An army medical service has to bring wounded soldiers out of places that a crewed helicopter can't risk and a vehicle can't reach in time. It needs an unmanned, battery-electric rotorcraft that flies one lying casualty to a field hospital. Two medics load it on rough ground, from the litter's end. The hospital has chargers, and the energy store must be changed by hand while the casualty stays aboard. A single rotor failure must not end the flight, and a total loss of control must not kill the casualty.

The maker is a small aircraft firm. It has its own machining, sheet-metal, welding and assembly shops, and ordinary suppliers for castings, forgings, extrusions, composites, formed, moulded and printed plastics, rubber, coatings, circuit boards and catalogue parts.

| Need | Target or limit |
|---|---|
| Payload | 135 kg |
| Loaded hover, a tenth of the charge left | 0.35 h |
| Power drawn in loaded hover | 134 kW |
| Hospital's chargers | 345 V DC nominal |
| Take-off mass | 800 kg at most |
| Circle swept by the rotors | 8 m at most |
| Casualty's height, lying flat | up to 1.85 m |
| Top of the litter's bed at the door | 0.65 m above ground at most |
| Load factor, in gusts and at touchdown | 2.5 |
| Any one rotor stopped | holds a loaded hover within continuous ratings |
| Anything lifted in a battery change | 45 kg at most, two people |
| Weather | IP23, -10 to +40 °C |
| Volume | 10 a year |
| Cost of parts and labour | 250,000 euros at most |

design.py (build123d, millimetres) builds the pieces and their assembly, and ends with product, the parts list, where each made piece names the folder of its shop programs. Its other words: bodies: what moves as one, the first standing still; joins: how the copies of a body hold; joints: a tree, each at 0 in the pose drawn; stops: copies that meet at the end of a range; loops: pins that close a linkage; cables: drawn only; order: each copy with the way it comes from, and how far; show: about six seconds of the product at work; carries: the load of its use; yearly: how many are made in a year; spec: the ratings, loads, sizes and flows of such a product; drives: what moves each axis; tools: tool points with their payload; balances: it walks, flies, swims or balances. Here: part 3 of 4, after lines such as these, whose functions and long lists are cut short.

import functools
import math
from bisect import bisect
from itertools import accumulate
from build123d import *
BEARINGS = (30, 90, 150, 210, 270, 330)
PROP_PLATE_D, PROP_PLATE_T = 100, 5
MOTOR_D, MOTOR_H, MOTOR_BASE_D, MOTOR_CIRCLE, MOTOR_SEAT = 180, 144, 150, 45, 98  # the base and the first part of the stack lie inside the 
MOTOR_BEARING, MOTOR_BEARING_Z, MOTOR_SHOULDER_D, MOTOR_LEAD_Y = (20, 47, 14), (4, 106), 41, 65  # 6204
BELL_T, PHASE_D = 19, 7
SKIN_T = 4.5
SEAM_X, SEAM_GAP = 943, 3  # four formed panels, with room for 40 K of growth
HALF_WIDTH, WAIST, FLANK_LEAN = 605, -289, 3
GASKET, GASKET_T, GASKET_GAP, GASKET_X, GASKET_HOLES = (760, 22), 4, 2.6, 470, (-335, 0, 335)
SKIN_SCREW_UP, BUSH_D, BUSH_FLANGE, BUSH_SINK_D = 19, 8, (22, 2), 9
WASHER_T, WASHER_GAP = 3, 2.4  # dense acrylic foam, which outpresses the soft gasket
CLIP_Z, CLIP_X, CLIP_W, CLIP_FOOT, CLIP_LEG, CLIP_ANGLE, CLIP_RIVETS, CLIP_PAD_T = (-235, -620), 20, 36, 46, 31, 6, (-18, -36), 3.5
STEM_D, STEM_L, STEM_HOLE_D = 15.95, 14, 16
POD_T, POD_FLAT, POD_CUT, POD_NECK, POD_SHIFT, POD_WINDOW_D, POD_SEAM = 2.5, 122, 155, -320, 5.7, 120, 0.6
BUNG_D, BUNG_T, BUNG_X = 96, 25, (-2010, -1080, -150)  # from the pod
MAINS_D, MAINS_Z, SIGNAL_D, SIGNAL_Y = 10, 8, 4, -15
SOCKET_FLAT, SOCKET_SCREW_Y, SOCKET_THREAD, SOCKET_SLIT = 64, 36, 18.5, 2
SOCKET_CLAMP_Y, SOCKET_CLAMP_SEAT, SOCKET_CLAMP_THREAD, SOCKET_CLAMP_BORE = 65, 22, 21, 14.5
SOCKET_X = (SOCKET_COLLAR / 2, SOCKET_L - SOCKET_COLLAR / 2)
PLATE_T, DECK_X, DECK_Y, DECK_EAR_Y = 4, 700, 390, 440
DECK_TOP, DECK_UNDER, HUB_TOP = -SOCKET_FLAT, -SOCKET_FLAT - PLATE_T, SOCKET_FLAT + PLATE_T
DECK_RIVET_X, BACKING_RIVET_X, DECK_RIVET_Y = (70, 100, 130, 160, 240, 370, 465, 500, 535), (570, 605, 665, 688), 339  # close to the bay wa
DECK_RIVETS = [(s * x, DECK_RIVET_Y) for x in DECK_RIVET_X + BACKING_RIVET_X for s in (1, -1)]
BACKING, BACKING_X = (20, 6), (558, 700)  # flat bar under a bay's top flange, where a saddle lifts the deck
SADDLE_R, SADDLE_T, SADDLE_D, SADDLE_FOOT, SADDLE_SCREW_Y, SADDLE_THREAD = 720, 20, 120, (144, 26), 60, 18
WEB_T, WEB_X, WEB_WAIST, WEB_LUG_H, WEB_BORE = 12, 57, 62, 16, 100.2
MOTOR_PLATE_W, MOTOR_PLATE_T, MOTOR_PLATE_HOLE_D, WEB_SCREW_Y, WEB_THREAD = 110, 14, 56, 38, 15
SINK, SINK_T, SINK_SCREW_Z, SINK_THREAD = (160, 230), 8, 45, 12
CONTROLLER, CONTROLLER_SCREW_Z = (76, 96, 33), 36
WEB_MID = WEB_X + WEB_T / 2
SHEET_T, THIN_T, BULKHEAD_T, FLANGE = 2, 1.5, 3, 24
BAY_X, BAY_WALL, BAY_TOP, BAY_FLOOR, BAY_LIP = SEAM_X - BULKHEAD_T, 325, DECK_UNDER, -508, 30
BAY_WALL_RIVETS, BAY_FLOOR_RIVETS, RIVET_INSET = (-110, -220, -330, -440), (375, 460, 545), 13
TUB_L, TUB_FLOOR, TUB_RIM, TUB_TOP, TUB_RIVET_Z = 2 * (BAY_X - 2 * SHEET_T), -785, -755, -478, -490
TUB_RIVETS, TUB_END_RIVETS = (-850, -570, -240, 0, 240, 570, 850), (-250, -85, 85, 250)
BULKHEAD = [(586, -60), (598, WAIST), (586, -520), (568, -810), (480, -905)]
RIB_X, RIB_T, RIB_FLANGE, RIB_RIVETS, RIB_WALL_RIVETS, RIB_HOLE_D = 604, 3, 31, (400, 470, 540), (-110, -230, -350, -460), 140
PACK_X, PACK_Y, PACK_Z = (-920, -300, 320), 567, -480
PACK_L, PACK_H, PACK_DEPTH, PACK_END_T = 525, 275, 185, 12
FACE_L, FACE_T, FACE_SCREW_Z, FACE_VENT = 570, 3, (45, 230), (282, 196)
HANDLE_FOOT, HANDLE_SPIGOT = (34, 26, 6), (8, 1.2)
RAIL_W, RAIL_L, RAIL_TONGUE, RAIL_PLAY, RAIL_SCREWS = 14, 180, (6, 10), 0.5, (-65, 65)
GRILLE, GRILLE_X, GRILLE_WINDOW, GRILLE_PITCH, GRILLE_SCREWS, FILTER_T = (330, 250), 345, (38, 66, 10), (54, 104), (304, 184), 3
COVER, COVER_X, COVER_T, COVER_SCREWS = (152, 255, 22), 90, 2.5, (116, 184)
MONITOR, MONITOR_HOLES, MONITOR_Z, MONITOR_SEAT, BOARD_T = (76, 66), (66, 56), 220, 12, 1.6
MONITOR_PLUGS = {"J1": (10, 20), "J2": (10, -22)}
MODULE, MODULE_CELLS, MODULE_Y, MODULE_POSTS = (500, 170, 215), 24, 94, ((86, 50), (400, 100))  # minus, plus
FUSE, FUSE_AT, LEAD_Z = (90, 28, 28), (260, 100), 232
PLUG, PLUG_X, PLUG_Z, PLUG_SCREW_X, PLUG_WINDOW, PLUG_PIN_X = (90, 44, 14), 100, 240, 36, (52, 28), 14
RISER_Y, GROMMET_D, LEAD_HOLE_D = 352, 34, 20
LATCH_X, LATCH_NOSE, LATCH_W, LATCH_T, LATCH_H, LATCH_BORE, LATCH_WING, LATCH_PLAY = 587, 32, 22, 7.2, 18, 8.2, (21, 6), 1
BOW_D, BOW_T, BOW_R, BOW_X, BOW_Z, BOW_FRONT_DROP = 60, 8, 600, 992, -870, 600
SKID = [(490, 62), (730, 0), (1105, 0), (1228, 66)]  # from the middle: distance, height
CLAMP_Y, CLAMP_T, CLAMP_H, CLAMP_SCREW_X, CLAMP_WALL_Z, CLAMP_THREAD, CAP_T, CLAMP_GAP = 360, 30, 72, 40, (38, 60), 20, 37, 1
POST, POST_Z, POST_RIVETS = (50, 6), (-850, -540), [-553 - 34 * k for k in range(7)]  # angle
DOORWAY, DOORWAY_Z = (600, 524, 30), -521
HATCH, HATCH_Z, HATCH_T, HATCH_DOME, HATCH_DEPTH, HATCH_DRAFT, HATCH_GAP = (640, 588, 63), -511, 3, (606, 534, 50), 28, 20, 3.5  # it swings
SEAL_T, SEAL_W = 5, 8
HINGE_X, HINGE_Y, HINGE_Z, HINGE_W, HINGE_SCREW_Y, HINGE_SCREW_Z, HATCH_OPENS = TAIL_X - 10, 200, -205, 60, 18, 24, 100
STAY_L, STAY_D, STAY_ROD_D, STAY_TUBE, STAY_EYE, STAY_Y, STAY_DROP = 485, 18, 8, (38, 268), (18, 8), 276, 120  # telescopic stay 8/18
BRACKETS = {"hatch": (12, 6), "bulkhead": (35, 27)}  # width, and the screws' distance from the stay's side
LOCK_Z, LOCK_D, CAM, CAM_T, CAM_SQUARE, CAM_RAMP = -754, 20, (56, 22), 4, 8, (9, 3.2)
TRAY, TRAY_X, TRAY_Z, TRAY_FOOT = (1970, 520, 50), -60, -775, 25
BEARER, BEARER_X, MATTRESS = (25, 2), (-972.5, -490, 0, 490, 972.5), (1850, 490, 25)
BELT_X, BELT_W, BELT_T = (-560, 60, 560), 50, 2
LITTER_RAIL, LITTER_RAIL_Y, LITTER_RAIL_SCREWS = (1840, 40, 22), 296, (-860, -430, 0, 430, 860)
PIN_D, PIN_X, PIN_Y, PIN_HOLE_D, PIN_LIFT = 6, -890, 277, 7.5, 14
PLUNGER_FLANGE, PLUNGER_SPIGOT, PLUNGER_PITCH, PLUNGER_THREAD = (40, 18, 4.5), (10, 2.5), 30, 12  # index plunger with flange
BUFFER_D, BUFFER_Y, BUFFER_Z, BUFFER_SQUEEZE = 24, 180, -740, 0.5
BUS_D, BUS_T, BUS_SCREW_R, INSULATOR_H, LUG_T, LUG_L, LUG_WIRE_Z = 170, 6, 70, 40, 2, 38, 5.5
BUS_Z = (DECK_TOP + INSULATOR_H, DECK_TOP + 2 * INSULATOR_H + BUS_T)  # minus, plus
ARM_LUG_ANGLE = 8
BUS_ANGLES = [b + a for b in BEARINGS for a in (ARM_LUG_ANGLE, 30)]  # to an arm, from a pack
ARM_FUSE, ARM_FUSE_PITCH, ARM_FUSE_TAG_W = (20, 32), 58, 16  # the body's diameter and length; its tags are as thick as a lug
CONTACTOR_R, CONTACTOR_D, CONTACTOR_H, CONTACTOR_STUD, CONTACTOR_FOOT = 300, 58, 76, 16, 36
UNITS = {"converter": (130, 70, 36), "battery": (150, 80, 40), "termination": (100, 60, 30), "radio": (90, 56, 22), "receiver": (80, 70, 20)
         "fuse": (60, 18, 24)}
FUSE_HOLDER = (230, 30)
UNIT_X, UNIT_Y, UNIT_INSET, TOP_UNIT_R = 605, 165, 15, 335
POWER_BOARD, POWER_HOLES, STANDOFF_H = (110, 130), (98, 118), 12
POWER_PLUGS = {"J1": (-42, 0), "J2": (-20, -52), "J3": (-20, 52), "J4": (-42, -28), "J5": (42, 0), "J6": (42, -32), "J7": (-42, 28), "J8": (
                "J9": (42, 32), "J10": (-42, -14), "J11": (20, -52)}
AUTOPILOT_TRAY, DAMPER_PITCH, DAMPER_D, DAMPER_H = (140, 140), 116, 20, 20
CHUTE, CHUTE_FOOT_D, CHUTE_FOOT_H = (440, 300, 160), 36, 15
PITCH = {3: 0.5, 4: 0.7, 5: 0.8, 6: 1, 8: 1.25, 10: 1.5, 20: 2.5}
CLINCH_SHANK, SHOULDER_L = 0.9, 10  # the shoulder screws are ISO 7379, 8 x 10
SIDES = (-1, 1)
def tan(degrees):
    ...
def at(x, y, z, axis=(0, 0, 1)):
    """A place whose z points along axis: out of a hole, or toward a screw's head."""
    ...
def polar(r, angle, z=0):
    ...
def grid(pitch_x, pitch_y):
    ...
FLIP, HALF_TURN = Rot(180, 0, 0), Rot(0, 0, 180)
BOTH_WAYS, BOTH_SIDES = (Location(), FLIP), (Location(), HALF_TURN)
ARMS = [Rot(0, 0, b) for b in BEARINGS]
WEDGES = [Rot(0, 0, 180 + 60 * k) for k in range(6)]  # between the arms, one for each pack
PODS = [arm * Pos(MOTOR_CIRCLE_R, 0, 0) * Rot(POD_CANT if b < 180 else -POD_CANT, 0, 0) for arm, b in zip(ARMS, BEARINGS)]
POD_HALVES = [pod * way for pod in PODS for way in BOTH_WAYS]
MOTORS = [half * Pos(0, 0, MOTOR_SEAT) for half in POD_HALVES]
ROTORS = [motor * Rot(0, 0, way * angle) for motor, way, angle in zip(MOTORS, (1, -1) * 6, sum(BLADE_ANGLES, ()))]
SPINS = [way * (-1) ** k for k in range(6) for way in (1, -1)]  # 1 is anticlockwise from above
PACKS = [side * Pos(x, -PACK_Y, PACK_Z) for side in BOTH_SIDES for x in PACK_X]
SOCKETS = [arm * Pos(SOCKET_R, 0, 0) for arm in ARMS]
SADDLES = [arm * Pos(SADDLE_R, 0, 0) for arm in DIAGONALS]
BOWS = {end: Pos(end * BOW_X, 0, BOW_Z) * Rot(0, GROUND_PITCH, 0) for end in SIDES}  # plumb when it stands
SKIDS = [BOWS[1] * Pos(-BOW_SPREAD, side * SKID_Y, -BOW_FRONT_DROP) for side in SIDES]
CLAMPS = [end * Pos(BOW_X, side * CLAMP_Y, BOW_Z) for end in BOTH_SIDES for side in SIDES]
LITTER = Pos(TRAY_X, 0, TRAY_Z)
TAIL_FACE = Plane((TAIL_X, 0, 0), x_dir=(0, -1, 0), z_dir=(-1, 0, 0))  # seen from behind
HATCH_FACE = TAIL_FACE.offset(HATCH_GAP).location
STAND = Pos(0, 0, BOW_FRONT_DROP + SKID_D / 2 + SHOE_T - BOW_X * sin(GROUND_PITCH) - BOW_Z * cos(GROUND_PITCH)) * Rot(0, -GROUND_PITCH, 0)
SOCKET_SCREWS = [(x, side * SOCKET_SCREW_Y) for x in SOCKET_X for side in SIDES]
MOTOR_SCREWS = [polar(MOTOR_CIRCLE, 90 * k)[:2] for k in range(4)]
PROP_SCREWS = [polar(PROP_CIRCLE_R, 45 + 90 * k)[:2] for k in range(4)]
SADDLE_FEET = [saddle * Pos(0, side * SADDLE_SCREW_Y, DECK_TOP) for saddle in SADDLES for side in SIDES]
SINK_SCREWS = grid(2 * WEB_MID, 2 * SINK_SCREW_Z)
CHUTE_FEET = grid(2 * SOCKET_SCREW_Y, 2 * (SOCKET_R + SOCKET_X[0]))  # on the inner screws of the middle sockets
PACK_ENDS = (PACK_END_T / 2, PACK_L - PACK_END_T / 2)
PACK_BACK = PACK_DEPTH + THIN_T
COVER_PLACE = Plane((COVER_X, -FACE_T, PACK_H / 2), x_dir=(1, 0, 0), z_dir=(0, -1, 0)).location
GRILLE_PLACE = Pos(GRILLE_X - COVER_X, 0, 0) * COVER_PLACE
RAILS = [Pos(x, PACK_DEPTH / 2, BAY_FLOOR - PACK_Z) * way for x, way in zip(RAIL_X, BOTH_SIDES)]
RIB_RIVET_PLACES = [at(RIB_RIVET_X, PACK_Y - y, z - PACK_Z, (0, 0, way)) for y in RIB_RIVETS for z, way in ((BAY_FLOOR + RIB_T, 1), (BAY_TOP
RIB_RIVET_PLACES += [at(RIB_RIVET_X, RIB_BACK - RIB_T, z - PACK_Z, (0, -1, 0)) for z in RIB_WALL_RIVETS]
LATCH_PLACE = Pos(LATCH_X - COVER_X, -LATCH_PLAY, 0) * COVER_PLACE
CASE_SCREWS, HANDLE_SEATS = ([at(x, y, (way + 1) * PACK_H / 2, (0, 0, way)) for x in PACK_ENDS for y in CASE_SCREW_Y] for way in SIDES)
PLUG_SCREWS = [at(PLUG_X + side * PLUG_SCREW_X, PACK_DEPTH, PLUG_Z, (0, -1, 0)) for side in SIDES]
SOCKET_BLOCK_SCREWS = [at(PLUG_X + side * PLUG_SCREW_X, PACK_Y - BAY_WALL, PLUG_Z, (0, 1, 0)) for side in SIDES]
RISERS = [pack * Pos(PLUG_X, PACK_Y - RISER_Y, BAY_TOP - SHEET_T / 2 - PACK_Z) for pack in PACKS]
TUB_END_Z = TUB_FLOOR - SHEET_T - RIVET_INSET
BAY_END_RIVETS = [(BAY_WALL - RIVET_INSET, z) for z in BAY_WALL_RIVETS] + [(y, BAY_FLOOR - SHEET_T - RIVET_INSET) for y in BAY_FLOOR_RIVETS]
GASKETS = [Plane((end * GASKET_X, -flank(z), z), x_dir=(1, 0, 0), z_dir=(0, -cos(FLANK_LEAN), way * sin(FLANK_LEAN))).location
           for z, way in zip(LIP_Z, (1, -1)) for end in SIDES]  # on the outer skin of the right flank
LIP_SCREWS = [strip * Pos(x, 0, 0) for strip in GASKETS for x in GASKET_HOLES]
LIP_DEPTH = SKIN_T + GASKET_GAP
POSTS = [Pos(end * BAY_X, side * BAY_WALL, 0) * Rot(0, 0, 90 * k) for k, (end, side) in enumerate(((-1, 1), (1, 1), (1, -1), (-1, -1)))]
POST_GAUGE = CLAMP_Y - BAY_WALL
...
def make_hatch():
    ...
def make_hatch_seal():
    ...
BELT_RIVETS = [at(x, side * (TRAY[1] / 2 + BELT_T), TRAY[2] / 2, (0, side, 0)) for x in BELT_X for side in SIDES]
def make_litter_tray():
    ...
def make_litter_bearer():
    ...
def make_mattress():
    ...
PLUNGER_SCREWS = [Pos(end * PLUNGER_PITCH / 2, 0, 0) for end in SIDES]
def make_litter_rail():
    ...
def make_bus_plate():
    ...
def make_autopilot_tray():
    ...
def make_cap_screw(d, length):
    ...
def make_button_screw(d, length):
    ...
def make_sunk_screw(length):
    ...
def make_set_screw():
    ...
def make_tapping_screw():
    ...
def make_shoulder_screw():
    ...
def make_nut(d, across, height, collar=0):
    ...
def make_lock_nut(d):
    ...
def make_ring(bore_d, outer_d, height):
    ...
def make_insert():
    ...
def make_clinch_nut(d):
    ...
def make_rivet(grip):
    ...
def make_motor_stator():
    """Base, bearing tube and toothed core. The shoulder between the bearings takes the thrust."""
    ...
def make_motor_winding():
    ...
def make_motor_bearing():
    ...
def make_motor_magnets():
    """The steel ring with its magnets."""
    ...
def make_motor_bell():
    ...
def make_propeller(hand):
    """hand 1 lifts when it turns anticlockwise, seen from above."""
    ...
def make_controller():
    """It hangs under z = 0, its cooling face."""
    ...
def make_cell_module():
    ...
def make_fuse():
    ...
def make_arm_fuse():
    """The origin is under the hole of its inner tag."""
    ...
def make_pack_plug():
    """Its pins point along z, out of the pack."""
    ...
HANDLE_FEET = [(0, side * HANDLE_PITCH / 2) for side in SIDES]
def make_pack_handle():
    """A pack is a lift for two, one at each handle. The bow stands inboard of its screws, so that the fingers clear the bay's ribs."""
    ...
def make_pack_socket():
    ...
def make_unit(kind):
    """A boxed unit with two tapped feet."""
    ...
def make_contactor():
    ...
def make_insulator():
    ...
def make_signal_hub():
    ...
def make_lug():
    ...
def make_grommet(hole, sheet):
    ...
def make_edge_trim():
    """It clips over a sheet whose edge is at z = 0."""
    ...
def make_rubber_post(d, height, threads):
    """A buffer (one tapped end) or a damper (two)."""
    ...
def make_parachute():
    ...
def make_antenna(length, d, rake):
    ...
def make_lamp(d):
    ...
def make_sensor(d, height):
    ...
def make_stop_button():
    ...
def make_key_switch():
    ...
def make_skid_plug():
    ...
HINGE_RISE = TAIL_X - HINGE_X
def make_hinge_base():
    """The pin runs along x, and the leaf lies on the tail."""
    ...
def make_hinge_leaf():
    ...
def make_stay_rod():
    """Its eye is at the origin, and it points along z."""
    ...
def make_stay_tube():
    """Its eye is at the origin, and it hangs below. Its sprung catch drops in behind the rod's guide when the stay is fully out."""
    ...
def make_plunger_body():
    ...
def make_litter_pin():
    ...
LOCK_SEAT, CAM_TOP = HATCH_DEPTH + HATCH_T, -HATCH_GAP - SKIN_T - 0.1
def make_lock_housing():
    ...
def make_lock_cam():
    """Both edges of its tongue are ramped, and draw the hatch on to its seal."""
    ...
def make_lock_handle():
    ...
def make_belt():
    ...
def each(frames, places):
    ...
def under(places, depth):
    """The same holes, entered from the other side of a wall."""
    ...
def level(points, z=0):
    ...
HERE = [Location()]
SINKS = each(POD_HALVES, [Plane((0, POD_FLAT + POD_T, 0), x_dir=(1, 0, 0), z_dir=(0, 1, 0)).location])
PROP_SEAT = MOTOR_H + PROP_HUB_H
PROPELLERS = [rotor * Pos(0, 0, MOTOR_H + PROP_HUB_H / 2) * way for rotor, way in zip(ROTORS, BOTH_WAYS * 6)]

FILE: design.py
COLLARS = dict(zip([("front", "left"), ("middle", "left"), ("rear", "left"), ("rear", "right"), ("middle", "right"), ("front", "right")], ARMS))
ENDS = {"Front": 1, "Rear": -1}
COLLAR_NAMES = [f"{kind.title()} {hand} collar" for kind, hand in COLLARS]
CUFF_NAMES = [f"{name} {hand} cuff" for name in ENDS for hand in ("left", "right")]
COLLAR_SCREWS = [arm * collar_screw(kind) for (kind, _), arm in COLLARS.items()]
CUFF_SCREWS = [BOWS[end] * cuff_screw(end, side) for end in ENDS.values() for side in (1, -1)]
ALL_CLIPS = clips(1) + clips(-1)
CLAMP_PLACES = each(CLAMPS, [Plane.XZ.offset(-CLAMP_T / 2).location])
BACKING_BARS = [Pos(0, side * DECK_RIVET_Y, BAY_TOP - SHEET_T - BACKING[1]) * end for side in SIDES for end in BOTH_SIDES]
PLUG_PLACE = Plane((PLUG_X, PACK_BACK, PLUG_Z), x_dir=(1, 0, 0), z_dir=(0, 1, 0)).location
MONITOR_PLACE = COVER_PLACE * Pos(0, MONITOR_Z - PACK_H / 2, MONITOR_SEAT) * FLIP
LATCHES = each(PACKS, [LATCH_PLACE])
HANDLES = each(PACKS, [Pos(x, PACK_DEPTH / 2, PACK_H) * way for x, way in zip(PACK_ENDS, BOTH_SIDES)])  # over the end plates, in line with the centre of mass
LITTER_RAILS = each(BOTH_SIDES, [Pos(0, LITTER_RAIL_Y, TUB_FLOOR)])
HINGES = [TAIL_FACE.location * Pos(side * HINGE_Y, HINGE_Z, HINGE_RISE) for side in SIDES]
MINUS_TERMINALS, PLUS_TERMINALS = ([Rot(0, 0, a) * Pos(BUS_SCREW_R, 0, z + BUS_T) for a in BUS_ANGLES] for z in BUS_Z)
ARM_FUSES = PLUS_TERMINALS[::2]
FUSE_LUGS = each(ARM_FUSES, [Pos(ARM_FUSE_PITCH, 0, 0) * Rot(0, 0, -ARM_LUG_ANGLE) * FLIP])  # under the outer tag, along the arm
FRONT_BUFFERS = [at(BAY_X, side * BUFFER_Y, BUFFER_Z, (-1, 0, 0)) for side in SIDES]
FRONT_BUFFER_L = BAY_X - TRAY_X - TRAY[0] / 2 + BUFFER_SQUEEZE
SKIN_SCREWS = each(flank_screws("roof") + flank_screws("belly") + clip_screws(1) + clip_screws(-1), [Pos(0, 0, BUSH_L - LIP_DEPTH)])
SCREWED_PANELS = [panel for panel, count in (("Roof", len(LIP_SCREWS)), ("Belly", len(LIP_SCREWS)), ("Nose", len(clips(1))), ("Tail", len(clips(-1)))) for _ in range(count)]
LOCATING = [k for k, (x, _, z) in enumerate(place.position for place in SKIN_SCREWS) if 0 < x < GASKET_X / 2 or (abs(x) > SEAM_X and z > WAIST)]  # one on each side of a panel
STAY_WAY = (STAY_HEAD - STAY_FOOT).normalized()
STAY_FEET, STAY_HEADS = ([Plane(pivot + Vector(0, side * STAY_Y, 0), x_dir=Vector(0, 1, 0).cross(STAY_WAY), z_dir=STAY_WAY).location for side in SIDES]
                             for pivot in (STAY_FOOT, STAY_HEAD))
LITTER_PINS = [Pos(PIN_X, side * PIN_Y, TUB_FLOOR + LITTER_RAIL[2]) for side in SIDES]
CAM_PLACE = HATCH_FACE * LOCK * Pos(0, 0, CAM_TOP - CAM_T)

PLACES = {
    "Roof": HERE, "Belly": HERE, "Nose": HERE, "Tail": HERE, "Parachute lid": HERE, "Lid tape": HERE, "Cabin floor": HERE,
    **fittings("roof"), **fittings("nose"), **fittings("tail"),
    "Nose drip strip": HERE, "Tail drip strip": HERE,
    "Skin screw": SKIN_SCREWS, "Skin bush": SKIN_SCREWS,
    "Skin washer": each(SKIN_SCREWS, [Pos(0, 0, -BUSH_FLANGE[1] - (WASHER_GAP + WASHER_T) / 2)]),
    "Skin gasket": each(each(BOTH_SIDES, GASKETS), [Pos(0, 0, -LIP_DEPTH)]),
    "Lip nut": under(each(BOTH_SIDES, LIP_SCREWS), LIP_DEPTH + SHEET_T),
    "Skin clip": ALL_CLIPS,
    "Clip gasket": each(ALL_CLIPS, [CLIP_FACE]),
    "Clip nut": under(each(ALL_CLIPS, [CLIP_FACE]), SHEET_T),
    "Clip rivet": each(ALL_CLIPS, [Pos(0, y, SHEET_T) for y in CLIP_RIVETS]),
    **{name: [arm] for name, arm in zip(COLLAR_NAMES, ARMS)},
    "Collar screw": COLLAR_SCREWS, "Collar insert": each(COLLAR_SCREWS, [Pos(0, 0, -3)]),
    **{f"{name} {piece}": [BOWS[end]] for name, end in ENDS.items() for piece in ("bow", "left cuff", "right cuff")},
    "Cuff screw": CUFF_SCREWS, "Cuff insert": each(CUFF_SCREWS, [Pos(0, 0, -1)]),

    "Battery bay": BOTH_SIDES,
    "Bay rib": PACKS,
    "Front bulkhead": [Plane.YZ.offset(BAY_X).location],
    "Rear bulkhead": [Plane.YZ.offset(-SEAM_X).location],
    "Edge trim": [Pos(end * (BAY_X + BULKHEAD_T / 2), 0, BULKHEAD[0][1]) for end in ENDS.values()],
    "Cabin wall": each(BOTH_SIDES, [Plane.XZ.offset(BAY_WALL - THIN_T).location]),
    "Floor rivet": each(BOTH_SIDES, [at(x, BAY_WALL + SHEET_T, TUB_RIM - RIVET_INSET, (0, 1, 0)) for x in TUB_RIVETS]),
    "Wall rivet": each(BOTH_SIDES, [at(x, BAY_WALL + SHEET_T, TUB_RIVET_Z, (0, 1, 0)) for x in TUB_RIVETS]),
    "Gear post": POSTS,
    "Post wall rivet": each(BOTH_SIDES, [at(end * (BAY_X - POST_GAUGE), BAY_WALL - THIN_T, z, (0, -1, 0)) for end in SIDES for z in POST_RIVETS]),
    "Post rivet": each(BOTH_SIDES, [at(SEAM_X, side * CLAMP_Y, z, (1, 0, 0)) for side in SIDES for z in POST_RIVETS]),
    "Rib rivet": each(PACKS, RIB_RIVET_PLACES),
    "Bay rivet": each(BOTH_SIDES, [at(SEAM_X, side * y, z, (1, 0, 0)) for side in SIDES for y, z in BAY_END_RIVETS]),
    "Sill rivet": each(BOTH_SIDES, [at(SEAM_X, y, TUB_END_Z, (1, 0, 0)) for y in TUB_END_RIVETS]),
    "Deck": [Pos(0, 0, DECK_UNDER)],
    "Deck rivet": each(BOTH_SIDES, level([(x, y) for x, y in DECK_RIVETS if abs(x) in DECK_RIVET_X], DECK_TOP)),
    "Backing bar": BACKING_BARS,
    "Backing rivet": each(BACKING_BARS, [Pos(x, 0, BACKING[1] + SHEET_T + PLATE_T) for x in BACKING_RIVET_X]),
    "Top plate": [Pos(0, 0, SOCKET_FLAT)],
    "Arm socket": SOCKETS,
    "Deck screw": under(each(SOCKETS, level(SOCKET_SCREWS, DECK_TOP)), PLATE_T),

    "Top plate screw": [p for p in each(SOCKETS, level(SOCKET_SCREWS, HUB_TOP)) if all(math.dist(foot, plan([p])[0]) > 1 for foot in CHUTE_FEET)],
    "Socket clamp screw": each(SOCKETS, [Pos(x, SOCKET_CLAMP_Y, SOCKET_CLAMP_SEAT) for x in SOCKET_X]),
    "Arm bolt": each(SOCKETS, [Pos(SOCKET_X[0], 0, HUB_TOP)]),
    "Arm saddle": each(SADDLES, [Plane.YZ.offset(-SADDLE_T / 2).location]),
    "Inner saddle screw": under([foot for foot in SADDLE_FEET if abs(foot.position.Y) < BAY_WALL], PLATE_T),
    "Outer saddle screw": under([foot for foot in SADDLE_FEET if abs(foot.position.Y) > BAY_WALL], PLATE_T + SHEET_T),

    "Left arm tube": ARMS[:3],
    "Right arm tube": ARMS[3:],
    "Cable bung": each(PODS, [Plane.YZ.offset(x).location for x in BUNG_X]),
    "Pod web": each(PODS, [Plane.YZ.offset(x).location for x in (-WEB_X - WEB_T, WEB_X)]),
    "Pod bolt": each(PODS, [at(WEB_MID, WEB_WAIST, 0, (0, 1, 0))]),
    "Pod nut": each(PODS, [at(WEB_MID, -WEB_WAIST, 0, (0, -1, 0))]),
    "Motor plate": each(MOTORS, [Pos(0, 0, -MOTOR_PLATE_T)]),
    "Web screw": each(MOTORS, [at(end * (WEB_X + WEB_T), side * WEB_SCREW_Y, -MOTOR_PLATE_T / 2, (end, 0, 0)) for end in SIDES for side in SIDES]),
    "Motor screw": under(each(MOTORS, level(MOTOR_SCREWS)), MOTOR_PLATE_T),
    "Motor stator": MOTORS, "Motor winding": MOTORS, "Motor bell": ROTORS, "Motor magnet ring": ROTORS,
    "Motor bearing": each(MOTORS, [Pos(0, 0, z) for z in MOTOR_BEARING_Z]),
    "Propeller CCW": [place for place, spin in zip(PROPELLERS, SPINS) if spin > 0],
    "Propeller CW": [place for place, spin in zip(PROPELLERS, SPINS) if spin < 0],
    "Hub washer": each(ROTORS, [Pos(0, 0, PROP_SEAT)]),
    "Hub screw": each(ROTORS, level(PROP_SCREWS, PROP_SEAT + PROP_PLATE_T)),
    "Pod shell": POD_HALVES,
    "Heat sink": SINKS,
    "Sink screw": each(SINKS, level(SINK_SCREWS, SINK_T)),
    "Speed controller": SINKS,
    "Controller screw": under(each(SINKS, [Pos(0, way * CONTROLLER_SCREW_Z, 0) for way in SIDES]), CONTROLLER[2]),

    "Skid": SKIDS,
    "Skid shoe": each(SKIDS, [Pos(end * (SKID[1][0] + SKID[2][0]) / 2, 0, 0) for end in SIDES]),
    "Skid plug": each(SKIDS, SKID_TIPS),
    "Bow clamp": CLAMP_PLACES, "Bow cap": CLAMP_PLACES,
    "Wall screw": each(CLAMPS, [at(BAY_X - POST[1] - BOW_X, 0, z, (-1, 0, 0)) for z in CLAMP_WALL_Z]),
    "Cap screw": each(CLAMPS, [Pos(side * CLAMP_SCREW_X, 0, -CLAMP_GAP / 2 - CAP_T) * FLIP for side in SIDES]),

    "Pack case": PACKS,
    "Pack end": each(PACKS, [Plane((x - end * PACK_END_T / 2, PACK_DEPTH / 2, PACK_H / 2), x_dir=(0, end, 0), z_dir=(end, 0, 0)).location for x, end in zip(PACK_ENDS, SIDES)]),
    "Case screw": each(PACKS, CASE_SCREWS),
    "Pack handle": HANDLES,
    "Handle screw": each(HANDLES, level(HANDLE_FEET, HANDLE_FOOT[2])),
    "Cell module": each(PACKS, [Pos(PACK_L / 2, MODULE_Y, THIN_T)]),
    "Pack fuse": each(PACKS, [Pos(*FUSE_AT, THIN_T + MODULE[2])]),
    "Pack plug": each(PACKS, [PLUG_PLACE]),
    "Plug screw": each(PACKS, PLUG_SCREWS),
    "Pack face": each(PACKS, [Plane.XZ.location]),
    "Face screw": each(PACKS, [at(x, -FACE_T, z, (0, -1, 0)) for x in PACK_ENDS for z in FACE_SCREW_Z]),
    "Face nut": each(PACKS, [at(x, 0, z, (0, 1, 0)) for x, z in FACE_NUTS]),
    "Lead grommet": each(PACKS, [at(COVER_X + x, -FACE_T / 2, MONITOR_Z - y, (0, -1, 0)) for x, y in MONITOR_PLUGS.values()]),
    "Pack filter": each(PACKS, [GRILLE_PLACE * Pos(0, 0, -FILTER_T)]),
    "Pack grille": each(PACKS, [GRILLE_PLACE]),
    "Grille screw": each(PACKS, each([GRILLE_PLACE], level(grid(*GRILLE_SCREWS), SHEET_T))),
    "Pack cover": each(PACKS, [COVER_PLACE]),
    "Cover screw": each(PACKS, each([COVER_PLACE], level(grid(*COVER_SCREWS), COVER[2]))),
    "Monitor board": each(PACKS, [MONITOR_PLACE]),
    "Monitor screw": each(PACKS, each([MONITOR_PLACE], level(grid(*MONITOR_HOLES), BOARD_T))),
    "Pack rail": each(PACKS, RAILS),
    "Rail screw": under(each(each(PACKS, RAILS), [Pos(0, y, 0) for y in RAIL_SCREWS]), SHEET_T),
    "Pack socket": each(PACKS, [PLUG_PLACE]),
    "Socket screw": each(PACKS, SOCKET_BLOCK_SCREWS),
    "Grommet": RISERS,
    "Pack latch": LATCHES,
    "Latch nut": under(LATCHES, RIB_T),
    "Latch screw": each(LATCHES, [Pos(0, 0, CLINCH_SHANK - RIB_T)]),
    "Wave washer": each(LATCHES, [Pos(0, 0, LATCH_T + 0.1)]),

    "Hatch": [HATCH_FACE],
    "Hatch seal": [HATCH_FACE * Pos(0, DOORWAY_Z, -SEAL_T)],
    "Hinge base": HINGES, "Hinge leaf": HINGES,
    "Hinge screw": under(TAIL_HINGE_HOLES, SKIN_T),
    "Hatch screw": each([HATCH_FACE], under(HATCH_HINGE_HOLES, 0)),
    **{f"{kind.title()} bracket": brackets(kind) for kind in BRACKETS},
    "Hatch bracket screw": each(bracket_screws("hatch"), [Pos(0, 0, HATCH_T)]),
    "Bulkhead bracket screw": each(bracket_screws("bulkhead"), [Pos(0, 0, BULKHEAD_T)]),
    "Spring head screw": each(brackets("hatch"), [BRACKET_STUD]), "Spring foot screw": each(brackets("bulkhead"), [BRACKET_STUD]),
    "Stay rod": STAY_FEET, "Stay tube": STAY_HEADS,
    "Lock housing": [HATCH_FACE * LOCK], "Lock handle": [HATCH_FACE * LOCK],
    "Lock nut": [HATCH_FACE * LOCK * Pos(0, 0, HATCH_DEPTH) * FLIP],
    "Lock cam": [CAM_PLACE], "Cam screw": [CAM_PLACE * FLIP],
    "Litter tray": [LITTER],
    "Litter bearer": [LITTER * Pos(x, 0, TRAY[2] - SHEET_T - BEARER[0] / 2) for x in BEARER_X],
    "Mattress": [LITTER * Pos(0, 0, TRAY[2])],
    "Belt": [LITTER * Pos(x, 0, 0) for x in BELT_X],
    "Belt rivet": each([LITTER], BELT_RIVETS),
    "Litter rail": LITTER_RAILS,
    "Litter rail screw": under(each(LITTER_RAILS, [Pos(x, 0, 0) for x in LITTER_RAIL_SCREWS]), SHEET_T),
    "Plunger body": LITTER_PINS, "Litter pin": LITTER_PINS,
    "Plunger screw": each(each(LITTER_PINS, PLUNGER_SCREWS), [Pos(0, 0, PLUNGER_FLANGE[2])]),
    "Front buffer": FRONT_BUFFERS,
    "Buffer screw": under(FRONT_BUFFERS, BULKHEAD_T),
    "Key switch": PANEL_HOLES[:1], "Stop button": PANEL_HOLES[1:],
    "Panel nut": under(PANEL_HOLES, SKIN_T),

    "Bus insulator": [Pos(0, 0, z - INSULATOR_H) for z in BUS_Z],
    "Bus plate": [Pos(0, 0, z) for z in BUS_Z],
    "Bus nut": [Pos(0, 0, DECK_UNDER) * FLIP],
    "Signal hub": [Pos(0, 0, BUS_Z[1] + BUS_T)],
    "Cable lug": MINUS_TERMINALS + FUSE_LUGS + PLUS_TERMINALS[1::2],
    "Lug screw": each(MINUS_TERMINALS + PLUS_TERMINALS, [Pos(0, 0, LUG_T)]),
    "Arm fuse": ARM_FUSES,
    "Fuse screw": under(FUSE_LUGS, LUG_T),
    "Fuse nut": each(FUSE_LUGS, [Pos(0, 0, LUG_T)]),
    "Contactor": CONTACTORS,
    "Converter": DECK_UNITS["converter"], "Avionics battery": DECK_UNITS["battery"], "Termination unit": DECK_UNITS["termination"],
    "Converter fuse": DECK_UNITS["fuse"], "Radio": TOP_UNITS["radio"], "Satellite receiver": TOP_UNITS["receiver"],
    "Unit screw": under(DECK_FEET + DAMPERS, PLATE_T),
    "Top unit screw": under(feet_of(TOP_UNITS), PLATE_T),
    "Damper": DAMPERS,
    "Autopilot tray": [AUTOPILOT_PLACE * Pos(0, 0, -SHEET_T)],
    "Tray screw": each(DAMPERS, [Pos(0, 0, DAMPER_H + SHEET_T)]),
    "Autopilot": [AUTOPILOT_PLACE],
    "Autopilot screw": under(each([AUTOPILOT_PLACE], unit_feet("autopilot")), SHEET_T),
    "Standoff": each(POWER_POSTS, [Pos(0, 0, -STANDOFF_H)]),
    "Power board": [POWER_PLACE],
    "Board screw": each(POWER_POSTS, [Pos(0, 0, BOARD_T)]),
    "Parachute": [Pos(0, 0, HUB_TOP)],
    "Parachute screw": level(CHUTE_FEET, HUB_TOP + CHUTE_FOOT_H),
}


def copies(name, piece):
    return [STAND * place * piece for place in PLACES[name]]


if __name__ == "__main__":
    short_button, long_button = make_button_screw(5, 10), make_button_screw(5, 12)
    assembly = Compound(children=[
        *copies("Roof", make_roof()),  # Roof
        *copies("Belly", make_belly()),  # Belly
        *copies("Nose", make_nose()),  # Nose
        *copies("Tail", make_tail()),  # Tail
        *copies("Parachute lid", make_parachute_lid()),  # Parachute lid
        *copies("Hatch", make_hatch()),  # Hatch
        *copies("Pod shell", make_pod_shell()),  # Pod shell
        *copies("Front left collar", make_collar("front")),  # Front left collar
        *copies("Front right collar", make_right_collar("front")),  # Front right collar
        *copies("Middle left collar", make_collar("middle")),  # Middle left collar
        *copies("Middle right collar", make_right_collar("middle")),  # Middle right collar
        *copies("Rear left collar", make_collar("rear")),  # Rear left collar
        *copies("Rear right collar", make_right_collar("rear")),  # Rear right collar
        *copies("Front left cuff", make_cuff(1)),  # Front left cuff
        *copies("Front right cuff", make_right_cuff(1)),  # Front right cuff
        *copies("Front bow", make_bow(1)),  # Front bow
        *copies("Front bulkhead", make_bulkhead(1)),  # Front bulkhead
        *copies("Rear left cuff", make_cuff(-1)),  # Rear left cuff
        *copies("Rear right cuff", make_right_cuff(-1)),  # Rear right cuff
        *copies("Rear bow", make_bow(-1)),  # Rear bow
        *copies("Rear bulkhead", make_bulkhead(-1)),  # Rear bulkhead
        *copies("Left arm tube", make_arm_tube(1)),  # Left arm tube
        *copies("Right arm tube", make_arm_tube(-1)),  # Right arm tube
        *copies("Skin gasket", make_skin_gasket()),  # Skin gasket
        *copies("Clip gasket", make_clip_gasket()),  # Clip gasket
        *copies("Hatch seal", make_hatch_seal()),  # Hatch seal
        *copies("Pack filter", make_pack_filter()),  # Pack filter
        *copies("Mattress", make_mattress()),  # Mattress
        *copies("Skin clip", make_skin_clip()),  # Skin clip
        *copies("Cabin floor", make_cabin_floor()),  # Cabin floor
        *copies("Battery bay", make_battery_bay()),  # Battery bay
        *copies("Bay rib", make_bay_rib()),  # Bay rib
        *copies("Deck", make_deck()),  # Deck
        *copies("Top plate", make_top_plate()),  # Top plate
        *copies("Arm socket", make_arm_socket()),  # Arm socket
        *copies("Arm saddle", make_arm_saddle()),  # Arm saddle
        *copies("Pod web", make_pod_web()),  # Pod web
        *copies("Motor plate", make_motor_plate()),  # Motor plate
        *copies("Heat sink", make_heat_sink()),  # Heat sink
        *copies("Hub washer", make_hub_washer()),  # Hub washer
        *copies("Skid", make_skid()),  # Skid
        *copies("Skid shoe", make_skid_shoe()),  # Skid shoe
        *copies("Bow clamp", make_bow_clamp()),  # Bow clamp
        *copies("Bow cap", make_bow_cap()),  # Bow cap
        *copies("Pack case", make_pack_case()),  # Pack case
        *copies("Pack end", make_pack_end()),  # Pack end
        *copies("Pack face", make_pack_face()),  # Pack face
        *copies("Pack grille", make_pack_grille()),  # Pack grille
        *copies("Pack cover", make_pack_cover()),  # Pack cover
        *copies("Pack rail", make_pack_rail()),  # Pack rail
        *copies("Pack latch", make_pack_latch()),  # Pack latch
        *copies("Monitor board", make_monitor_board()),  # Monitor board
        *copies("Power board", make_power_board()),  # Power board
        *copies("Litter tray", make_litter_tray()),  # Litter tray
        *copies("Litter bearer", make_litter_bearer()),  # Litter bearer
        *copies("Litter rail", make_litter_rail()),  # Litter rail
        *copies("Bus plate", make_bus_plate()),  # Bus plate
        *copies("Autopilot tray", make_autopilot_tray()),  # Autopilot tray
        *copies("Cabin wall", make_cabin_wall()),  # Cabin wall
        *copies("Gear post", make_gear_post()),  # Gear post
        *copies("Skin bush", make_skin_bush()),  # Skin bush
        *copies("Skin washer", make_skin_washer()),  # Skin washer
        *copies("Cable bung", make_cable_bung()),  # Cable bung
        *copies("Hatch bracket", make_bracket("hatch")),  # Hatch bracket
        *copies("Bulkhead bracket", make_bracket("bulkhead")),  # Bulkhead bracket
        *copies("Backing bar", make_backing_bar()),  # Backing bar
        *copies("Deck screw", make_cap_screw(10, 20)),  # Deck screw
        *copies("Top plate screw", make_cap_screw(10, 20)),  # Top plate screw
        *copies("Parachute screw", make_cap_screw(10, 35)),  # Parachute screw
        *copies("Arm bolt", make_cap_screw(8, 130)),  # Arm bolt
        *copies("Cap screw", make_cap_screw(8, 55)),  # Cap screw
        *copies("Hub screw", make_cap_screw(8, 50)),  # Hub screw
        *copies("Socket clamp screw", make_cap_screw(8, 40)),  # Socket clamp screw
        *copies("Motor screw", make_cap_screw(8, 25)),  # Motor screw
        *copies("Wall screw", make_cap_screw(8, 25)),  # Wall screw
        *copies("Inner saddle screw", make_cap_screw(8, 20)),  # Inner saddle screw
        *copies("Outer saddle screw", make_cap_screw(8, 20)),  # Outer saddle screw
        *copies("Pod bolt", make_cap_screw(6, 140)),  # Pod bolt
        *copies("Web screw", make_cap_screw(6, 25)),  # Web screw
        *copies("Fuse screw", make_cap_screw(6, 16)),  # Fuse screw
        *copies("Lug screw", make_cap_screw(6, 8)),  # Lug screw
        *copies("Controller screw", make_cap_screw(5, 40)),  # Controller screw
        *copies("Handle screw", make_cap_screw(5, 16)),  # Handle screw
        *copies("Board screw", make_cap_screw(3, 8)),  # Board screw
        *copies("Sink screw", make_button_screw(6, 20)),  # Sink screw
        *copies("Cover screw", make_button_screw(5, 30)),  # Cover screw
        *copies("Grille screw", make_button_screw(5, 8)),  # Grille screw
        *copies("Case screw", long_button),  # Case screw
        *copies("Plug screw", long_button),  # Plug screw
        *copies("Face screw", long_button),  # Face screw
        *copies("Bulkhead bracket screw", long_button),  # Bulkhead bracket screw
        *copies("Hatch bracket screw", long_button),  # Hatch bracket screw
        *copies("Rail screw", long_button),  # Rail screw
        *copies("Socket screw", long_button),  # Socket screw
        *copies("Hinge screw", long_button),  # Hinge screw
        *copies("Litter rail screw", long_button),  # Litter rail screw
        *copies("Hatch screw", short_button),  # Hatch screw
        *copies("Cam screw", short_button),  # Cam screw
        *copies("Buffer screw", short_button),  # Buffer screw
        *copies("Unit screw", short_button),  # Unit screw
        *copies("Top unit screw", short_button),  # Top unit screw
        *copies("Tray screw", short_button),  # Tray screw
        *copies("Autopilot screw", short_button),  # Autopilot screw
        *copies("Skin screw", make_sunk_screw(16)),  # Skin screw
        *copies("Plunger screw", make_sunk_screw(12)),  # Plunger screw
        *copies("Collar screw", make_set_screw()),  # Collar screw
        *copies("Cuff screw", make_set_screw()),  # Cuff screw
        *copies("Collar insert", make_insert()),  # Collar insert
        *copies("Cuff insert", make_insert()),  # Cuff insert
        *copies("Monitor screw", make_tapping_screw()),  # Monitor screw
        *copies("Pod nut", make_lock_nut(6)),  # Pod nut
        *copies("Fuse nut", make_lock_nut(6)),  # Fuse nut
        *copies("Bus nut", make_lock_nut(8)),  # Bus nut
        *copies("Lock nut", make_nut(LOCK_D, 30, 10)),  # Lock nut
        *copies("Lip nut", make_clinch_nut(4)),  # Lip nut
        *copies("Clip nut", make_clinch_nut(4)),  # Clip nut
        *copies("Face nut", make_clinch_nut(5)),  # Face nut
        *copies("Latch nut", make_clinch_nut(6)),  # Latch nut
        *copies("Standoff", make_ring(3, 4.2, STANDOFF_H)),  # Standoff
        *copies("Wave washer", make_ring(8.4, 16, 0.5)),  # Wave washer
        *copies("Floor rivet", make_rivet(3.5)),  # Floor rivet
        *copies("Wall rivet", make_rivet(3.5)),  # Wall rivet
        *copies("Rib rivet", make_rivet(5)),  # Rib rivet
        *copies("Post wall rivet", make_rivet(7.5)),  # Post wall rivet
        *copies("Post rivet", make_rivet(9)),  # Post rivet
        *copies("Belt rivet", make_rivet(4)),  # Belt rivet
        *copies("Sill rivet", make_rivet(5)),  # Sill rivet
        *copies("Bay rivet", make_rivet(5)),  # Bay rivet
        *copies("Clip rivet", make_rivet(5)),  # Clip rivet
        *copies("Deck rivet", make_rivet(6)),  # Deck rivet
        *copies("Backing rivet", make_rivet(12)),  # Backing rivet
        *copies("Latch screw", make_shoulder_screw()),  # Latch screw
        *copies("Spring foot screw", make_shoulder_screw()),  # Spring foot screw
        *copies("Spring head screw", make_shoulder_screw()),  # Spring head screw
        *copies("Motor stator", make_motor_stator()),  # Motor stator
        *copies("Motor winding", make_motor_winding()),  # Motor winding
        *copies("Motor bearing", make_motor_bearing()),  # Motor bearing
        *copies("Motor magnet ring", make_motor_magnets()),  # Motor magnet ring
        *copies("Motor bell", make_motor_bell()),  # Motor bell
        *copies("Propeller CCW", make_propeller(1)),  # Propeller CCW
        *copies("Propeller CW", make_propeller(-1)),  # Propeller CW
        *copies("Speed controller", make_controller()),  # Speed controller
        *copies("Cell module", make_cell_module()),  # Cell module
        *copies("Pack fuse", make_fuse()),  # Pack fuse
        *copies("Arm fuse", make_arm_fuse()),  # Arm fuse
        *copies("Pack plug", make_pack_plug()),  # Pack plug
        *copies("Pack socket", make_pack_socket()),  # Pack socket
        *copies("Pack handle", make_pack_handle()),  # Pack handle
        *copies("Lead grommet", make_grommet(LEAD_HOLE_D, FACE_T)),  # Lead grommet
        *copies("Grommet", make_grommet(GROMMET_D, SHEET_T)),  # Grommet
        *copies("Edge trim", make_edge_trim()),  # Edge trim
        *copies("Contactor", make_contactor()),  # Contactor
        *copies("Bus insulator", make_insulator()),  # Bus insulator
        *copies("Signal hub", make_signal_hub()),  # Signal hub
        *copies("Cable lug", make_lug()),  # Cable lug
        *copies("Converter", make_unit("converter")),  # Converter
        *copies("Avionics battery", make_unit("battery")),  # Avionics battery
        *copies("Termination unit", make_unit("termination")),  # Termination unit
        *copies("Radio", make_unit("radio")),  # Radio
        *copies("Satellite receiver", make_unit("receiver")),  # Satellite receiver
        *copies("Autopilot", make_unit("autopilot")),  # Autopilot
        *copies("Damper", make_rubber_post(DAMPER_D, DAMPER_H, 2)),  # Damper
        *copies("Front buffer", make_rubber_post(BUFFER_D, FRONT_BUFFER_L, 1)),  # Front buffer
        *copies("Stay rod", make_stay_rod()),  # Stay rod
        *copies("Stay tube", make_stay_tube()),  # Stay tube
        *copies("Plunger body", make_plunger_body()),  # Plunger body
        *copies("Litter pin", make_litter_pin()),  # Litter pin
        *copies("Converter fuse", make_unit("fuse")),  # Converter fuse
        *copies("Nose drip strip", make_drip_strip(1)),  # Nose drip strip
        *copies("Tail drip strip", make_drip_strip(-1)),  # Tail drip strip
        *copies("Parachute", make_parachute()),  # Parachute
        *copies("Rod antenna", make_antenna(350, 14, 0)),  # Rod antenna
        *copies("Whip antenna", make_antenna(140, 10, 0)),  # Whip antenna
        *copies("Stub antenna", make_antenna(90, 12, 25)),  # Stub antenna
        *copies("Rangefinder", make_sensor(70, 45)),  # Rangefinder
        *copies("Radar altimeter", make_sensor(70, 35)),  # Radar altimeter
        *copies("Landing camera", make_sensor(50, 45)),  # Landing camera
        *copies("Landing light", make_lamp(50)),  # Landing light
        *copies("Position light", make_lamp(40)),  # Position light
        *copies("Key switch", make_key_switch()),  # Key switch
        *copies("Stop button", make_stop_button()),  # Stop button
        *copies("Panel nut", make_nut(22, 27, 5)),  # Panel nut
        *copies("Hinge base", make_hinge_base()),  # Hinge base
        *copies("Hinge leaf", make_hinge_leaf()),  # Hinge leaf
        *copies("Lock housing", make_lock_housing()),  # Lock housing
        *copies("Lock handle", make_lock_handle()),  # Lock handle
        *copies("Lock cam", make_lock_cam()),  # Lock cam
        *copies("Lid tape", make_lid_tape()),  # Lid tape
        *copies("Skid plug", make_skid_plug()),  # Skid plug
        *copies("Belt", make_belt()),  # Belt
    ])


# ---- Names and places for the product's description
def names(*pieces, k=0, of=1):
    """The copies of these pieces; with k and of, those of the k-th of so many like units."""
    return [f"{name}-{i + 1}" for name in pieces for i in range(len(PLACES[name])) if i * of // len(PLACES[name]) == k]


def place_of(copy):
    name, number = copy.rsplit("-", 1)
    return PLACES[name][int(number) - 1]


def point(place, x=0, y=0, z=0):
    return (place * Pos(x, y, z)).position


def standing(p):
    return [round(v, 2) for v in point(STAND, *p)]


def heading(way, place=Location()):
    return [round(v, 5) for v in (point(STAND * place, *way) - point(STAND * place)).normalized()]


def joined(pieces, hosts, how):
    """Each copy to the host of its own unit."""
    a, b = names(*pieces.split(", ")), names(*hosts.split(", "))
    return [[copy, b[i * len(b) // len(a)], how] for i, copy in enumerate(a)]


def made(folder, material, finish, **words):
    return {"folder": folder, "material": material, "finish": finish, **words}


def bought(name, material, finish, grams, *threads):
    return {"bought": name, "material": material, "finish": finish, "grams": grams, **({"threads": list(threads)} if threads else {})}


def thread(d, x, y, start, end, male=False, pitch=None):
    return {"male": male, "d": d, "pitch": pitch or PITCH[d], "from": [x, y, start], "to": [x, y, end]}


def unit(kind, name, grams):
    return bought(name, AL6061, BLACK, grams, *(thread(5, x, y, 0, 10) for x, y in plan(unit_feet(kind))))


AL5052, AL6061, AL7075 = "aluminium 5052-H32", "aluminium 6061-T6", "aluminium 7075-T6"
GREEN, PACK_GREEN, DARK, BLACK, BARE = "#36443f paint", "#46544f paint", "#14191a paint", "#1b1d1f paint", "aluminium"
MOTOR = "brushless outrunner motor 345 V 22 kW, 2300 rpm, 90 N m rated, 150 N m peak, IP55, sensorless, core of M270-35A laminations"
HINGE, HATCH_LOCK = "butt hinge 60 mm with tapped leaves", "quarter-turn lock M20 with T handle, friction ring and its own stops at 0 and 90 degrees"
STAY = "telescopic lid stay 8/18 with eyes, stroke 200, 485 long, with a catch that latches when fully out, holds 300 N"
PLUNGER = "index plunger with flange, pin 6, stroke 14, sprung, with rest position"
DRIP_TAPE = bought("self-adhesive closed-cell foam tape 40 x 4", "foam", "black foam", 20)
SHOULDER_SCREW = bought("shoulder screw ISO 7379 8 x 10, M6, nylon patch", "alloy steel 42CrMo4", "zinc steel", 11, thread(6, 0, 0, 0, -11, male=True))
PATCHED = ("ISO4762", "ISO7380", "ISO10642", "ISO4026")  # all machine screws are bought with a locking patch, DIN 267-28
STANDARD = {
    "ISO4762 M10x20": ["Deck screw", "Top plate screw"], "ISO4762 M10x35": ["Parachute screw"], "ISO4762 M8x130": ["Arm bolt"], "ISO4762 M8x55": ["Cap screw"],
    "ISO4762 M8x50": ["Hub screw"], "ISO4762 M8x40": ["Socket clamp screw"], "ISO4762 M8x25": ["Motor screw", "Wall screw"],
    "ISO4762 M8x20": ["Inner saddle screw", "Outer saddle screw"], "ISO4762 M6x140": ["Pod bolt"], "ISO4762 M6x25": ["Web screw"], "ISO4762 M6x8": ["Lug screw"],
    "ISO4762 M6x16": ["Fuse screw"], "ISO4762 M5x40": ["Controller screw"], "ISO4762 M3x8": ["Board screw"], "ISO7380 M6x20": ["Sink screw"], "ISO7380 M5x30": ["Cover screw"],
    "ISO7380 M5x8": ["Grille screw"], "ISO4762 M5x16": ["Handle screw"],
    "ISO7380 M5x12": ["Case screw", "Plug screw", "Face screw", "Bulkhead bracket screw", "Hatch bracket screw", "Rail screw", "Socket screw", "Hinge screw", "Litter rail screw"],
    "ISO7380 M5x10": ["Hatch screw", "Cam screw", "Buffer screw", "Unit screw", "Top unit screw", "Tray screw", "Autopilot screw"], "ISO10642 M4x16": ["Skin screw"],
    "ISO10642 M4x12": ["Plunger screw"], "ISO4026 M5x8": ["Collar screw", "Cuff screw"], "INSERT M5x4": ["Collar insert", "Cuff insert"],
    "TAPPING 2.9x8": ["Monitor screw"], "ISO7040 M6": ["Pod nut", "Fuse nut"], "ISO7040 M8": ["Bus nut"], "ISO4035 M20": ["Lock nut"], "CLINCH M4": ["Lip nut", "Clip nut"],
    "CLINCH M5": ["Face nut"], "CLINCH M6": ["Latch nut"], "STANDOFF M3x12": ["Standoff"], "DIN137 M8": ["Wave washer"],
    "RIVET 5x3.5": ["Floor rivet", "Wall rivet"], "RIVET 5x5": ["Rib rivet", "Sill rivet", "Bay rivet", "Clip rivet"], "RIVET 5x7.5": ["Post wall rivet"],
    "RIVET 5x9": ["Post rivet"], "RIVET 5x4": ["Belt rivet"], "RIVET 5x6": ["Deck rivet"], "RIVET 5x12": ["Backing rivet"],
}
ROTOR_NAMES = [f"{level} rotor {b}" for b in BEARINGS for level in ("upper", "lower")]
PROPELLER_NAMES = [f"Propeller {'CCW' if spin > 0 else 'CW'}-{k // 2 + 1}" for k, spin in enumerate(SPINS)]
PACK_PIECES = ("Pack case", "Pack end", "Case screw", "Cell module", "Pack fuse", "Pack plug", "Plug screw", "Pack face", "Face screw", "Face nut", "Lead grommet",
               "Pack filter", "Pack grille", "Grille screw", "Pack cover", "Cover screw", "Monitor board", "Monitor screw", "Pack handle", "Handle screw")
PACK_TRAVEL, LITTER_TRAVEL = 280, 2000

# ---- Cables
def cable(d, finish, corners, body="airframe"):
    """A lead along corners in the airframe, each rounded to three and a half diameters."""
    corners = [Vector(*c) for c in corners]
    ways = [(b - a).normalized() for a, b in zip(corners, corners[1:])]
    through = [(corners[0], ways[0])]
    for corner, a, b in zip(corners[1:], ways, ways[1:]):
        back = 3.5 * d * tan(a.get_angle(b) / 2)
        through += [(corner - a * back, a), (corner + b * back, b)]
    return {"d": d, "finish": finish, "through": [[body, standing(p), heading(way)] for p, way in [*through, (corners[-1], ways[-1])]]}


def within(frame, *corners):
    return [point(frame, *c) for c in corners]


def hop(start, end, z, *via):
    """Up from one plug, across at height z, and down into another."""
    return [start, (start.X, start.Y, z), *((x, y, z) for x, y in via), (end.X, end.Y, z), end]


def on_top(kind, place, x=0, y=0):
    return point(place, x, y, UNITS[kind][2])


def board_plug(name, y=0):
    return point(POWER_PLACE, POWER_PLUGS[name][0], POWER_PLUGS[name][1] + y, BOARD_T + 6)


PLUS, MINUS, LEAD = "orange rubber", "black rubber", "grey rubber"
MINUS_Z, PLUS_Z = (z + BUS_T + LUG_WIRE_Z for z in BUS_Z)
LUG_END, LOW_Z, WALL_X, WALL_Y = BUS_SCREW_R + LUG_L, DECK_TOP + 7.5, SEAM_X + 9, 330


def pack_cables(k):
    pack, (minus, plus), body = PACKS[k], MODULE_POSTS, f"pack {k + 1}"
    back, reach = PACK_BACK - 12, FUSE[0] / 2
    sense, link = (point(MONITOR_PLACE, *MONITOR_PLUGS[j], BOARD_T + 5) for j in ("J1", "J2"))
    return [cable(10, PLUS, within(pack, (plus[0] - 8, plus[1], LEAD_Z), (FUSE_AT[0] + reach, FUSE_AT[1], LEAD_Z)), body),
            cable(10, PLUS, within(pack, (FUSE_AT[0] - reach, FUSE_AT[1], LEAD_Z), (PLUG_X + PLUG_PIN_X, FUSE_AT[1], LEAD_Z), (PLUG_X + PLUG_PIN_X, back, LEAD_Z)), body),
            cable(10, MINUS, within(pack, (minus[0], minus[1] + 8, LEAD_Z), (minus[0], back, LEAD_Z)), body),
            cable(5, LEAD, within(pack, sense, (sense.X, MODULE_Y - MODULE[1] / 2, sense.Z)), body),
            cable(4, LEAD, within(pack, link, (link.X, back, link.Z)), body)]


def feeder_cables(k):
    """From a pack's socket, up through the bay's roof and inward between two arms."""
    wedge, socket_z = WEDGES[k], PACK_Z + PLUG_Z + PLUG[1] / 2
    u, v, _ = (wedge.inverse() * RISERS[k]).position
    stud, plug_v, far = CONTACTOR_STUD + 7, CONTACTOR_D / 2 + 10, [(420, 0, PLUS_Z)] * (u > 450)
    return [cable(10, PLUS, within(wedge, (u, v + 6, socket_z), (u, v + 6, PLUS_Z), *far, (CONTACTOR_R + stud, 0, PLUS_Z))),
            cable(10, PLUS, within(wedge, (CONTACTOR_R - stud, 0, PLUS_Z), (LUG_END, 0, PLUS_Z))),
            cable(10, MINUS, within(wedge, (u, v - 6, socket_z), (u, v - 6, MINUS_Z), (340, -42, MINUS_Z), (280, -42, MINUS_Z), (225, 0, MINUS_Z), (LUG_END, 0, MINUS_Z))),
            cable(5, LEAD, within(wedge, *hop(Vector(u - 8.5, v, socket_z), Vector(CONTACTOR_R, plug_v, DECK_TOP + 24), 5)))]


def coil_cable(k):
    """Each flank has its own coil and monitor harness, which goes from one contactor to the next, under the arms."""
    plug = CONTACTOR_R + 12
    arrive = within(WEDGES[k], (362, 28, LOW_Z), (plug, 28, LOW_Z))
    if k == 0:
        return cable(5, LEAD, [board_plug("J5"), *within(WEDGES[0], (UNIT_X - POWER_PLUGS["J5"][0], 0, -26), (410, 28, -26)), *arrive])
    if k == 3:  # the left flank's harness starts at its rear contactor
        x, y = POWER_PLUGS["J9"]
        return cable(5, LEAD, [*within(WEDGES[5], (plug, 39, LOW_Z), (370, 39, LOW_Z), (449, 132, LOW_Z)),
                               *within(WEDGES[0], (470, -95, LOW_Z), (505, -60, -26), (UNIT_X - x, -y, -26)), board_plug("J9")])
    return cable(5, LEAD, within(WEDGES[k - 1], (plug, 39, LOW_Z), (370, 39, LOW_Z), (449, 132, LOW_Z)) + within(WEDGES[k], (449, -132, LOW_Z), (362, -50, LOW_Z)) + arrive)


def arm_cables(k):
    arm, pod, terminal = ARMS[k], PODS[k], POD_FLAT + POD_T - CONTROLLER[2] - 6
    first, plus = BUNG_X[0] - 50, within(FUSE_LUGS[k], (LUG_L, 0, LUG_WIRE_Z), (LUG_L + 40, 0, LUG_WIRE_Z))
    minus = within(arm, polar(LUG_END, ARM_LUG_ANGLE, MINUS_Z), (135, 19, MINUS_Z), (205, 19, MINUS_Z))
    mains = [cable(MAINS_D, finish, root + within(pod, (first, 0, lane), (-8, 0, lane), (-8, terminal, lane)))
             for finish, root, lane in ((PLUS, plus, MAINS_Z), (MINUS, minus, -MAINS_Z))]
    signal = cable(SIGNAL_D, LEAD, within(arm, (37, SIGNAL_Y, 36), (205, SIGNAL_Y, 36)) + within(pod, (first, SIGNAL_Y, 0), (-17, SIGNAL_Y, 0), (-17, terminal, 0)))
    jumpers = [cable(d, finish, within(pod, (x, terminal, z), (x, -terminal, z))) for d, finish, x, z in ((8, PLUS, 6, 9), (8, MINUS, 6, -9), (4, LEAD, 16, 0))]
    phases = [cable(PHASE_D, PLUS, within(pod * way, (x, 100, CONTROLLER[1] / 2), (x, 100, MOTOR_SEAT - 4), (x, MOTOR_LEAD_Y + 6, MOTOR_SEAT - 4)))
              for way in BOTH_WAYS for x in (-11, 0, 11)]
    return [*mains, signal, *jumpers, *phases]


def converter_cables():
    (u, v), (_, width, height), (minus, plus) = FUSE_HOLDER, UNITS["fuse"], (z + BUS_T / 2 for z in BUS_Z)
    rim, inlet, low = BUS_D / 2 - 1, UNIT_X - UNITS["converter"][0] / 2, DECK_TOP + 16
    runs = [(MINUS, [(rim, 10, minus), (225, 10, minus), (285, 56, minus), (390, 56, minus), (505, UNIT_Y - 22, low), (inlet, UNIT_Y - 22, low)]),
            (PLUS, [(rim, 10, plus), (175, 10, plus), (u - 20, v, plus), (u - 20, v, DECK_TOP + height)]),
            (PLUS, [(u + 20, v + width / 2, low), (u + 20, 58, low), (385, 58, low), (500, UNIT_Y - 10, low), (inlet, UNIT_Y - 10, low)])]
    feeds = [cable(4, finish, within(WEDGES[0], *((x, side * y, z) for x, y, z in run))) for side in SIDES for finish, run in runs]
    charge = cable(4, LEAD, hop(on_top("converter", DECK_UNITS["converter"][1], 50), on_top("battery", DECK_UNITS["battery"][0], -50), 100, (-260, 200), (260, 200)))
    return [*feeds, charge, *(cable(5, LEAD, hop(on_top("converter", place, -50), board_plug(plug), 0)) for place, plug in zip(DECK_UNITS["converter"], ("J2", "J3")))]


def over_bulkhead(start, end, z):
    """From a point beside a bulkhead, up over its edge and down into a plug."""
    return [(start[0], start[1], z), (end.X, end.Y, z), end]


def fitting_cable(place, end, y, z):
    """From a fitting under the hull, along the bulkhead and up beside the cabin's opening, at y."""
    root = point(place, 0, 0, 3 - STEM_L)
    wall = (math.copysign(WALL_X, root.X), y, -860)
    foot = Vector(wall[0], y, min(root.Z + 12, BOW_Z - 55))
    return cable(4, LEAD, [root + (foot - root).normalized() * STEM_D / 2, foot, *over_bulkhead(wall, end, z)])


def tail_cables():
    key, stop = (point(hole, 0, 0, -45) for hole in PANEL_HOLES)
    x, battery = -WALL_X - 16, on_top("battery", DECK_UNITS["battery"][0], 0, 25)
    switches = [cable(5, LEAD, [p, (x, p.Y, p.Z), *over_bulkhead((x, p.Y), board_plug(plug), z)])
                for p, plug, z in ((key + Vector(0, -4, 0), "J1", 20), (stop + Vector(0, -4, 0), "J4", 20), (stop + Vector(0, 4, 0), "J10", 8))]
    supply = cable(5, LEAD, [battery, (battery.X, battery.Y, 0), (520, 190, 0), (420, 130, LOW_Z + 20), (470, 200, LOW_Z), (300, 470, LOW_Z), (-850, 470, LOW_Z), (-915, 470, -48), (x - 8, 470, -48), (x - 8, key.Y + 4, key.Z), key + Vector(0, 4, 0)])
    lights = [cable(4, LEAD, [point(place, 0, 0, -STEM_L), point(place, 0, 0, -110), *over_bulkhead(tuple(point(place, 0, 0, -110)), board_plug("J7", 2 * side), 35)])
              for place, side in zip(PLACES["Position light"], SIDES)]
    sensors = [fitting_cable(PLACES[name][0], board_plug("J7", side), y, 45) for name, side, y in (("Radar altimeter", -1, -WALL_Y), ("Landing camera", 1, WALL_Y))]
    return [*switches, supply, *lights, *sensors]


def avionics_cables():
    def pilot(x, y):
        return on_top("autopilot", AUTOPILOT_PLACE, x, y)

    def aerial(place, plug, z, *via):
        root = point(place, 0, 0, -STEM_L)
        return cable(4, MINUS, [root, point(place, 0, 0, -STEM_L - 22), *((x, y, z) for x, y in via), (plug.X, plug.Y, z), plug])

    (rear_radio, front_radio), (rear_fix, front_fix), ends = TOP_UNITS["radio"], TOP_UNITS["receiver"], DECK_UNITS["termination"][0]
    lead = [cable(6, LEAD, hop(board_plug("J6"), pilot(-40, -28), 112, (-440, -90), (-260, -235), (260, -235))),
            cable(4, LEAD, hop(on_top("receiver", rear_fix), pilot(-40, 28), 112, (-260, 215), (260, 215))),
            cable(4, LEAD, hop(on_top("receiver", front_fix), pilot(-40, 10), 112)),
            cable(4, LEAD, hop(on_top("radio", rear_radio, -30), pilot(-20, 28), 122, (260, 240))),
            cable(4, LEAD, hop(on_top("radio", front_radio, 30), pilot(-20, -28), 122)),
            cable(4, LEAD, [(38, 0, 46), (UNIT_X - 40, -10, 46), pilot(-40, -10)]),
            cable(4, LEAD, hop(on_top("termination", ends, 0, 15), pilot(0, -28), 20)),
            cable(5, LEAD, hop(board_plug("J8"), on_top("termination", ends, 0, -15), 100, (-260, -250), (260, -250))),  # the right flank's kill loop and the unit's supply
            cable(5, LEAD, hop(board_plug("J11"), on_top("termination", ends, -15, -7), 100, (-260, -238), (260, -238))),  # the left flank's kill loop
            cable(4, LEAD, [(CHUTE[0] / 2, -80, 130), (UNIT_X - 30, -UNIT_Y, 130), on_top("termination", ends, -30)])]
    nose = [fitting_cable(place, pilot(40, y / 12), y, 30) for place, y in zip(PLACES["Landing light"] + PLACES["Rangefinder"], (-WALL_Y, WALL_Y, WALL_Y - 8))]
    aerials = [aerial(PLACES["Rod antenna"][0], on_top("radio", rear_radio, 30), 140, (-290, 150)),
               aerial(PLACES["Whip antenna"][0], on_top("radio", front_radio, -30), 122, (-500, -280)),
               aerial(PLACES["Whip antenna"][1], on_top("radio", rear_radio), 122, (-500, 290)),
               aerial(PLACES["Stub antenna"][0], on_top("termination", ends, 30), 40, (1000, -100))]
    return lead + nose + aerials


# ---- Order of assembly
def put(name, way=(0, 0, 1), travel=60, k=0, of=1, **words):
    """Steps for a piece's copies, one for each direction; way is in the piece's own frame."""
    steps = {}
    for copy in names(name, k=k, of=of):
        steps.setdefault(tuple(v + 0 for v in heading(way, place_of(copy))), []).append(copy)
    return [{"put": group, "from": list(way), "travel": travel, **words} for way, group in steps.items()]


def puts(*pieces, **words):
    return [step for name in pieces for step in put(name, **words)]
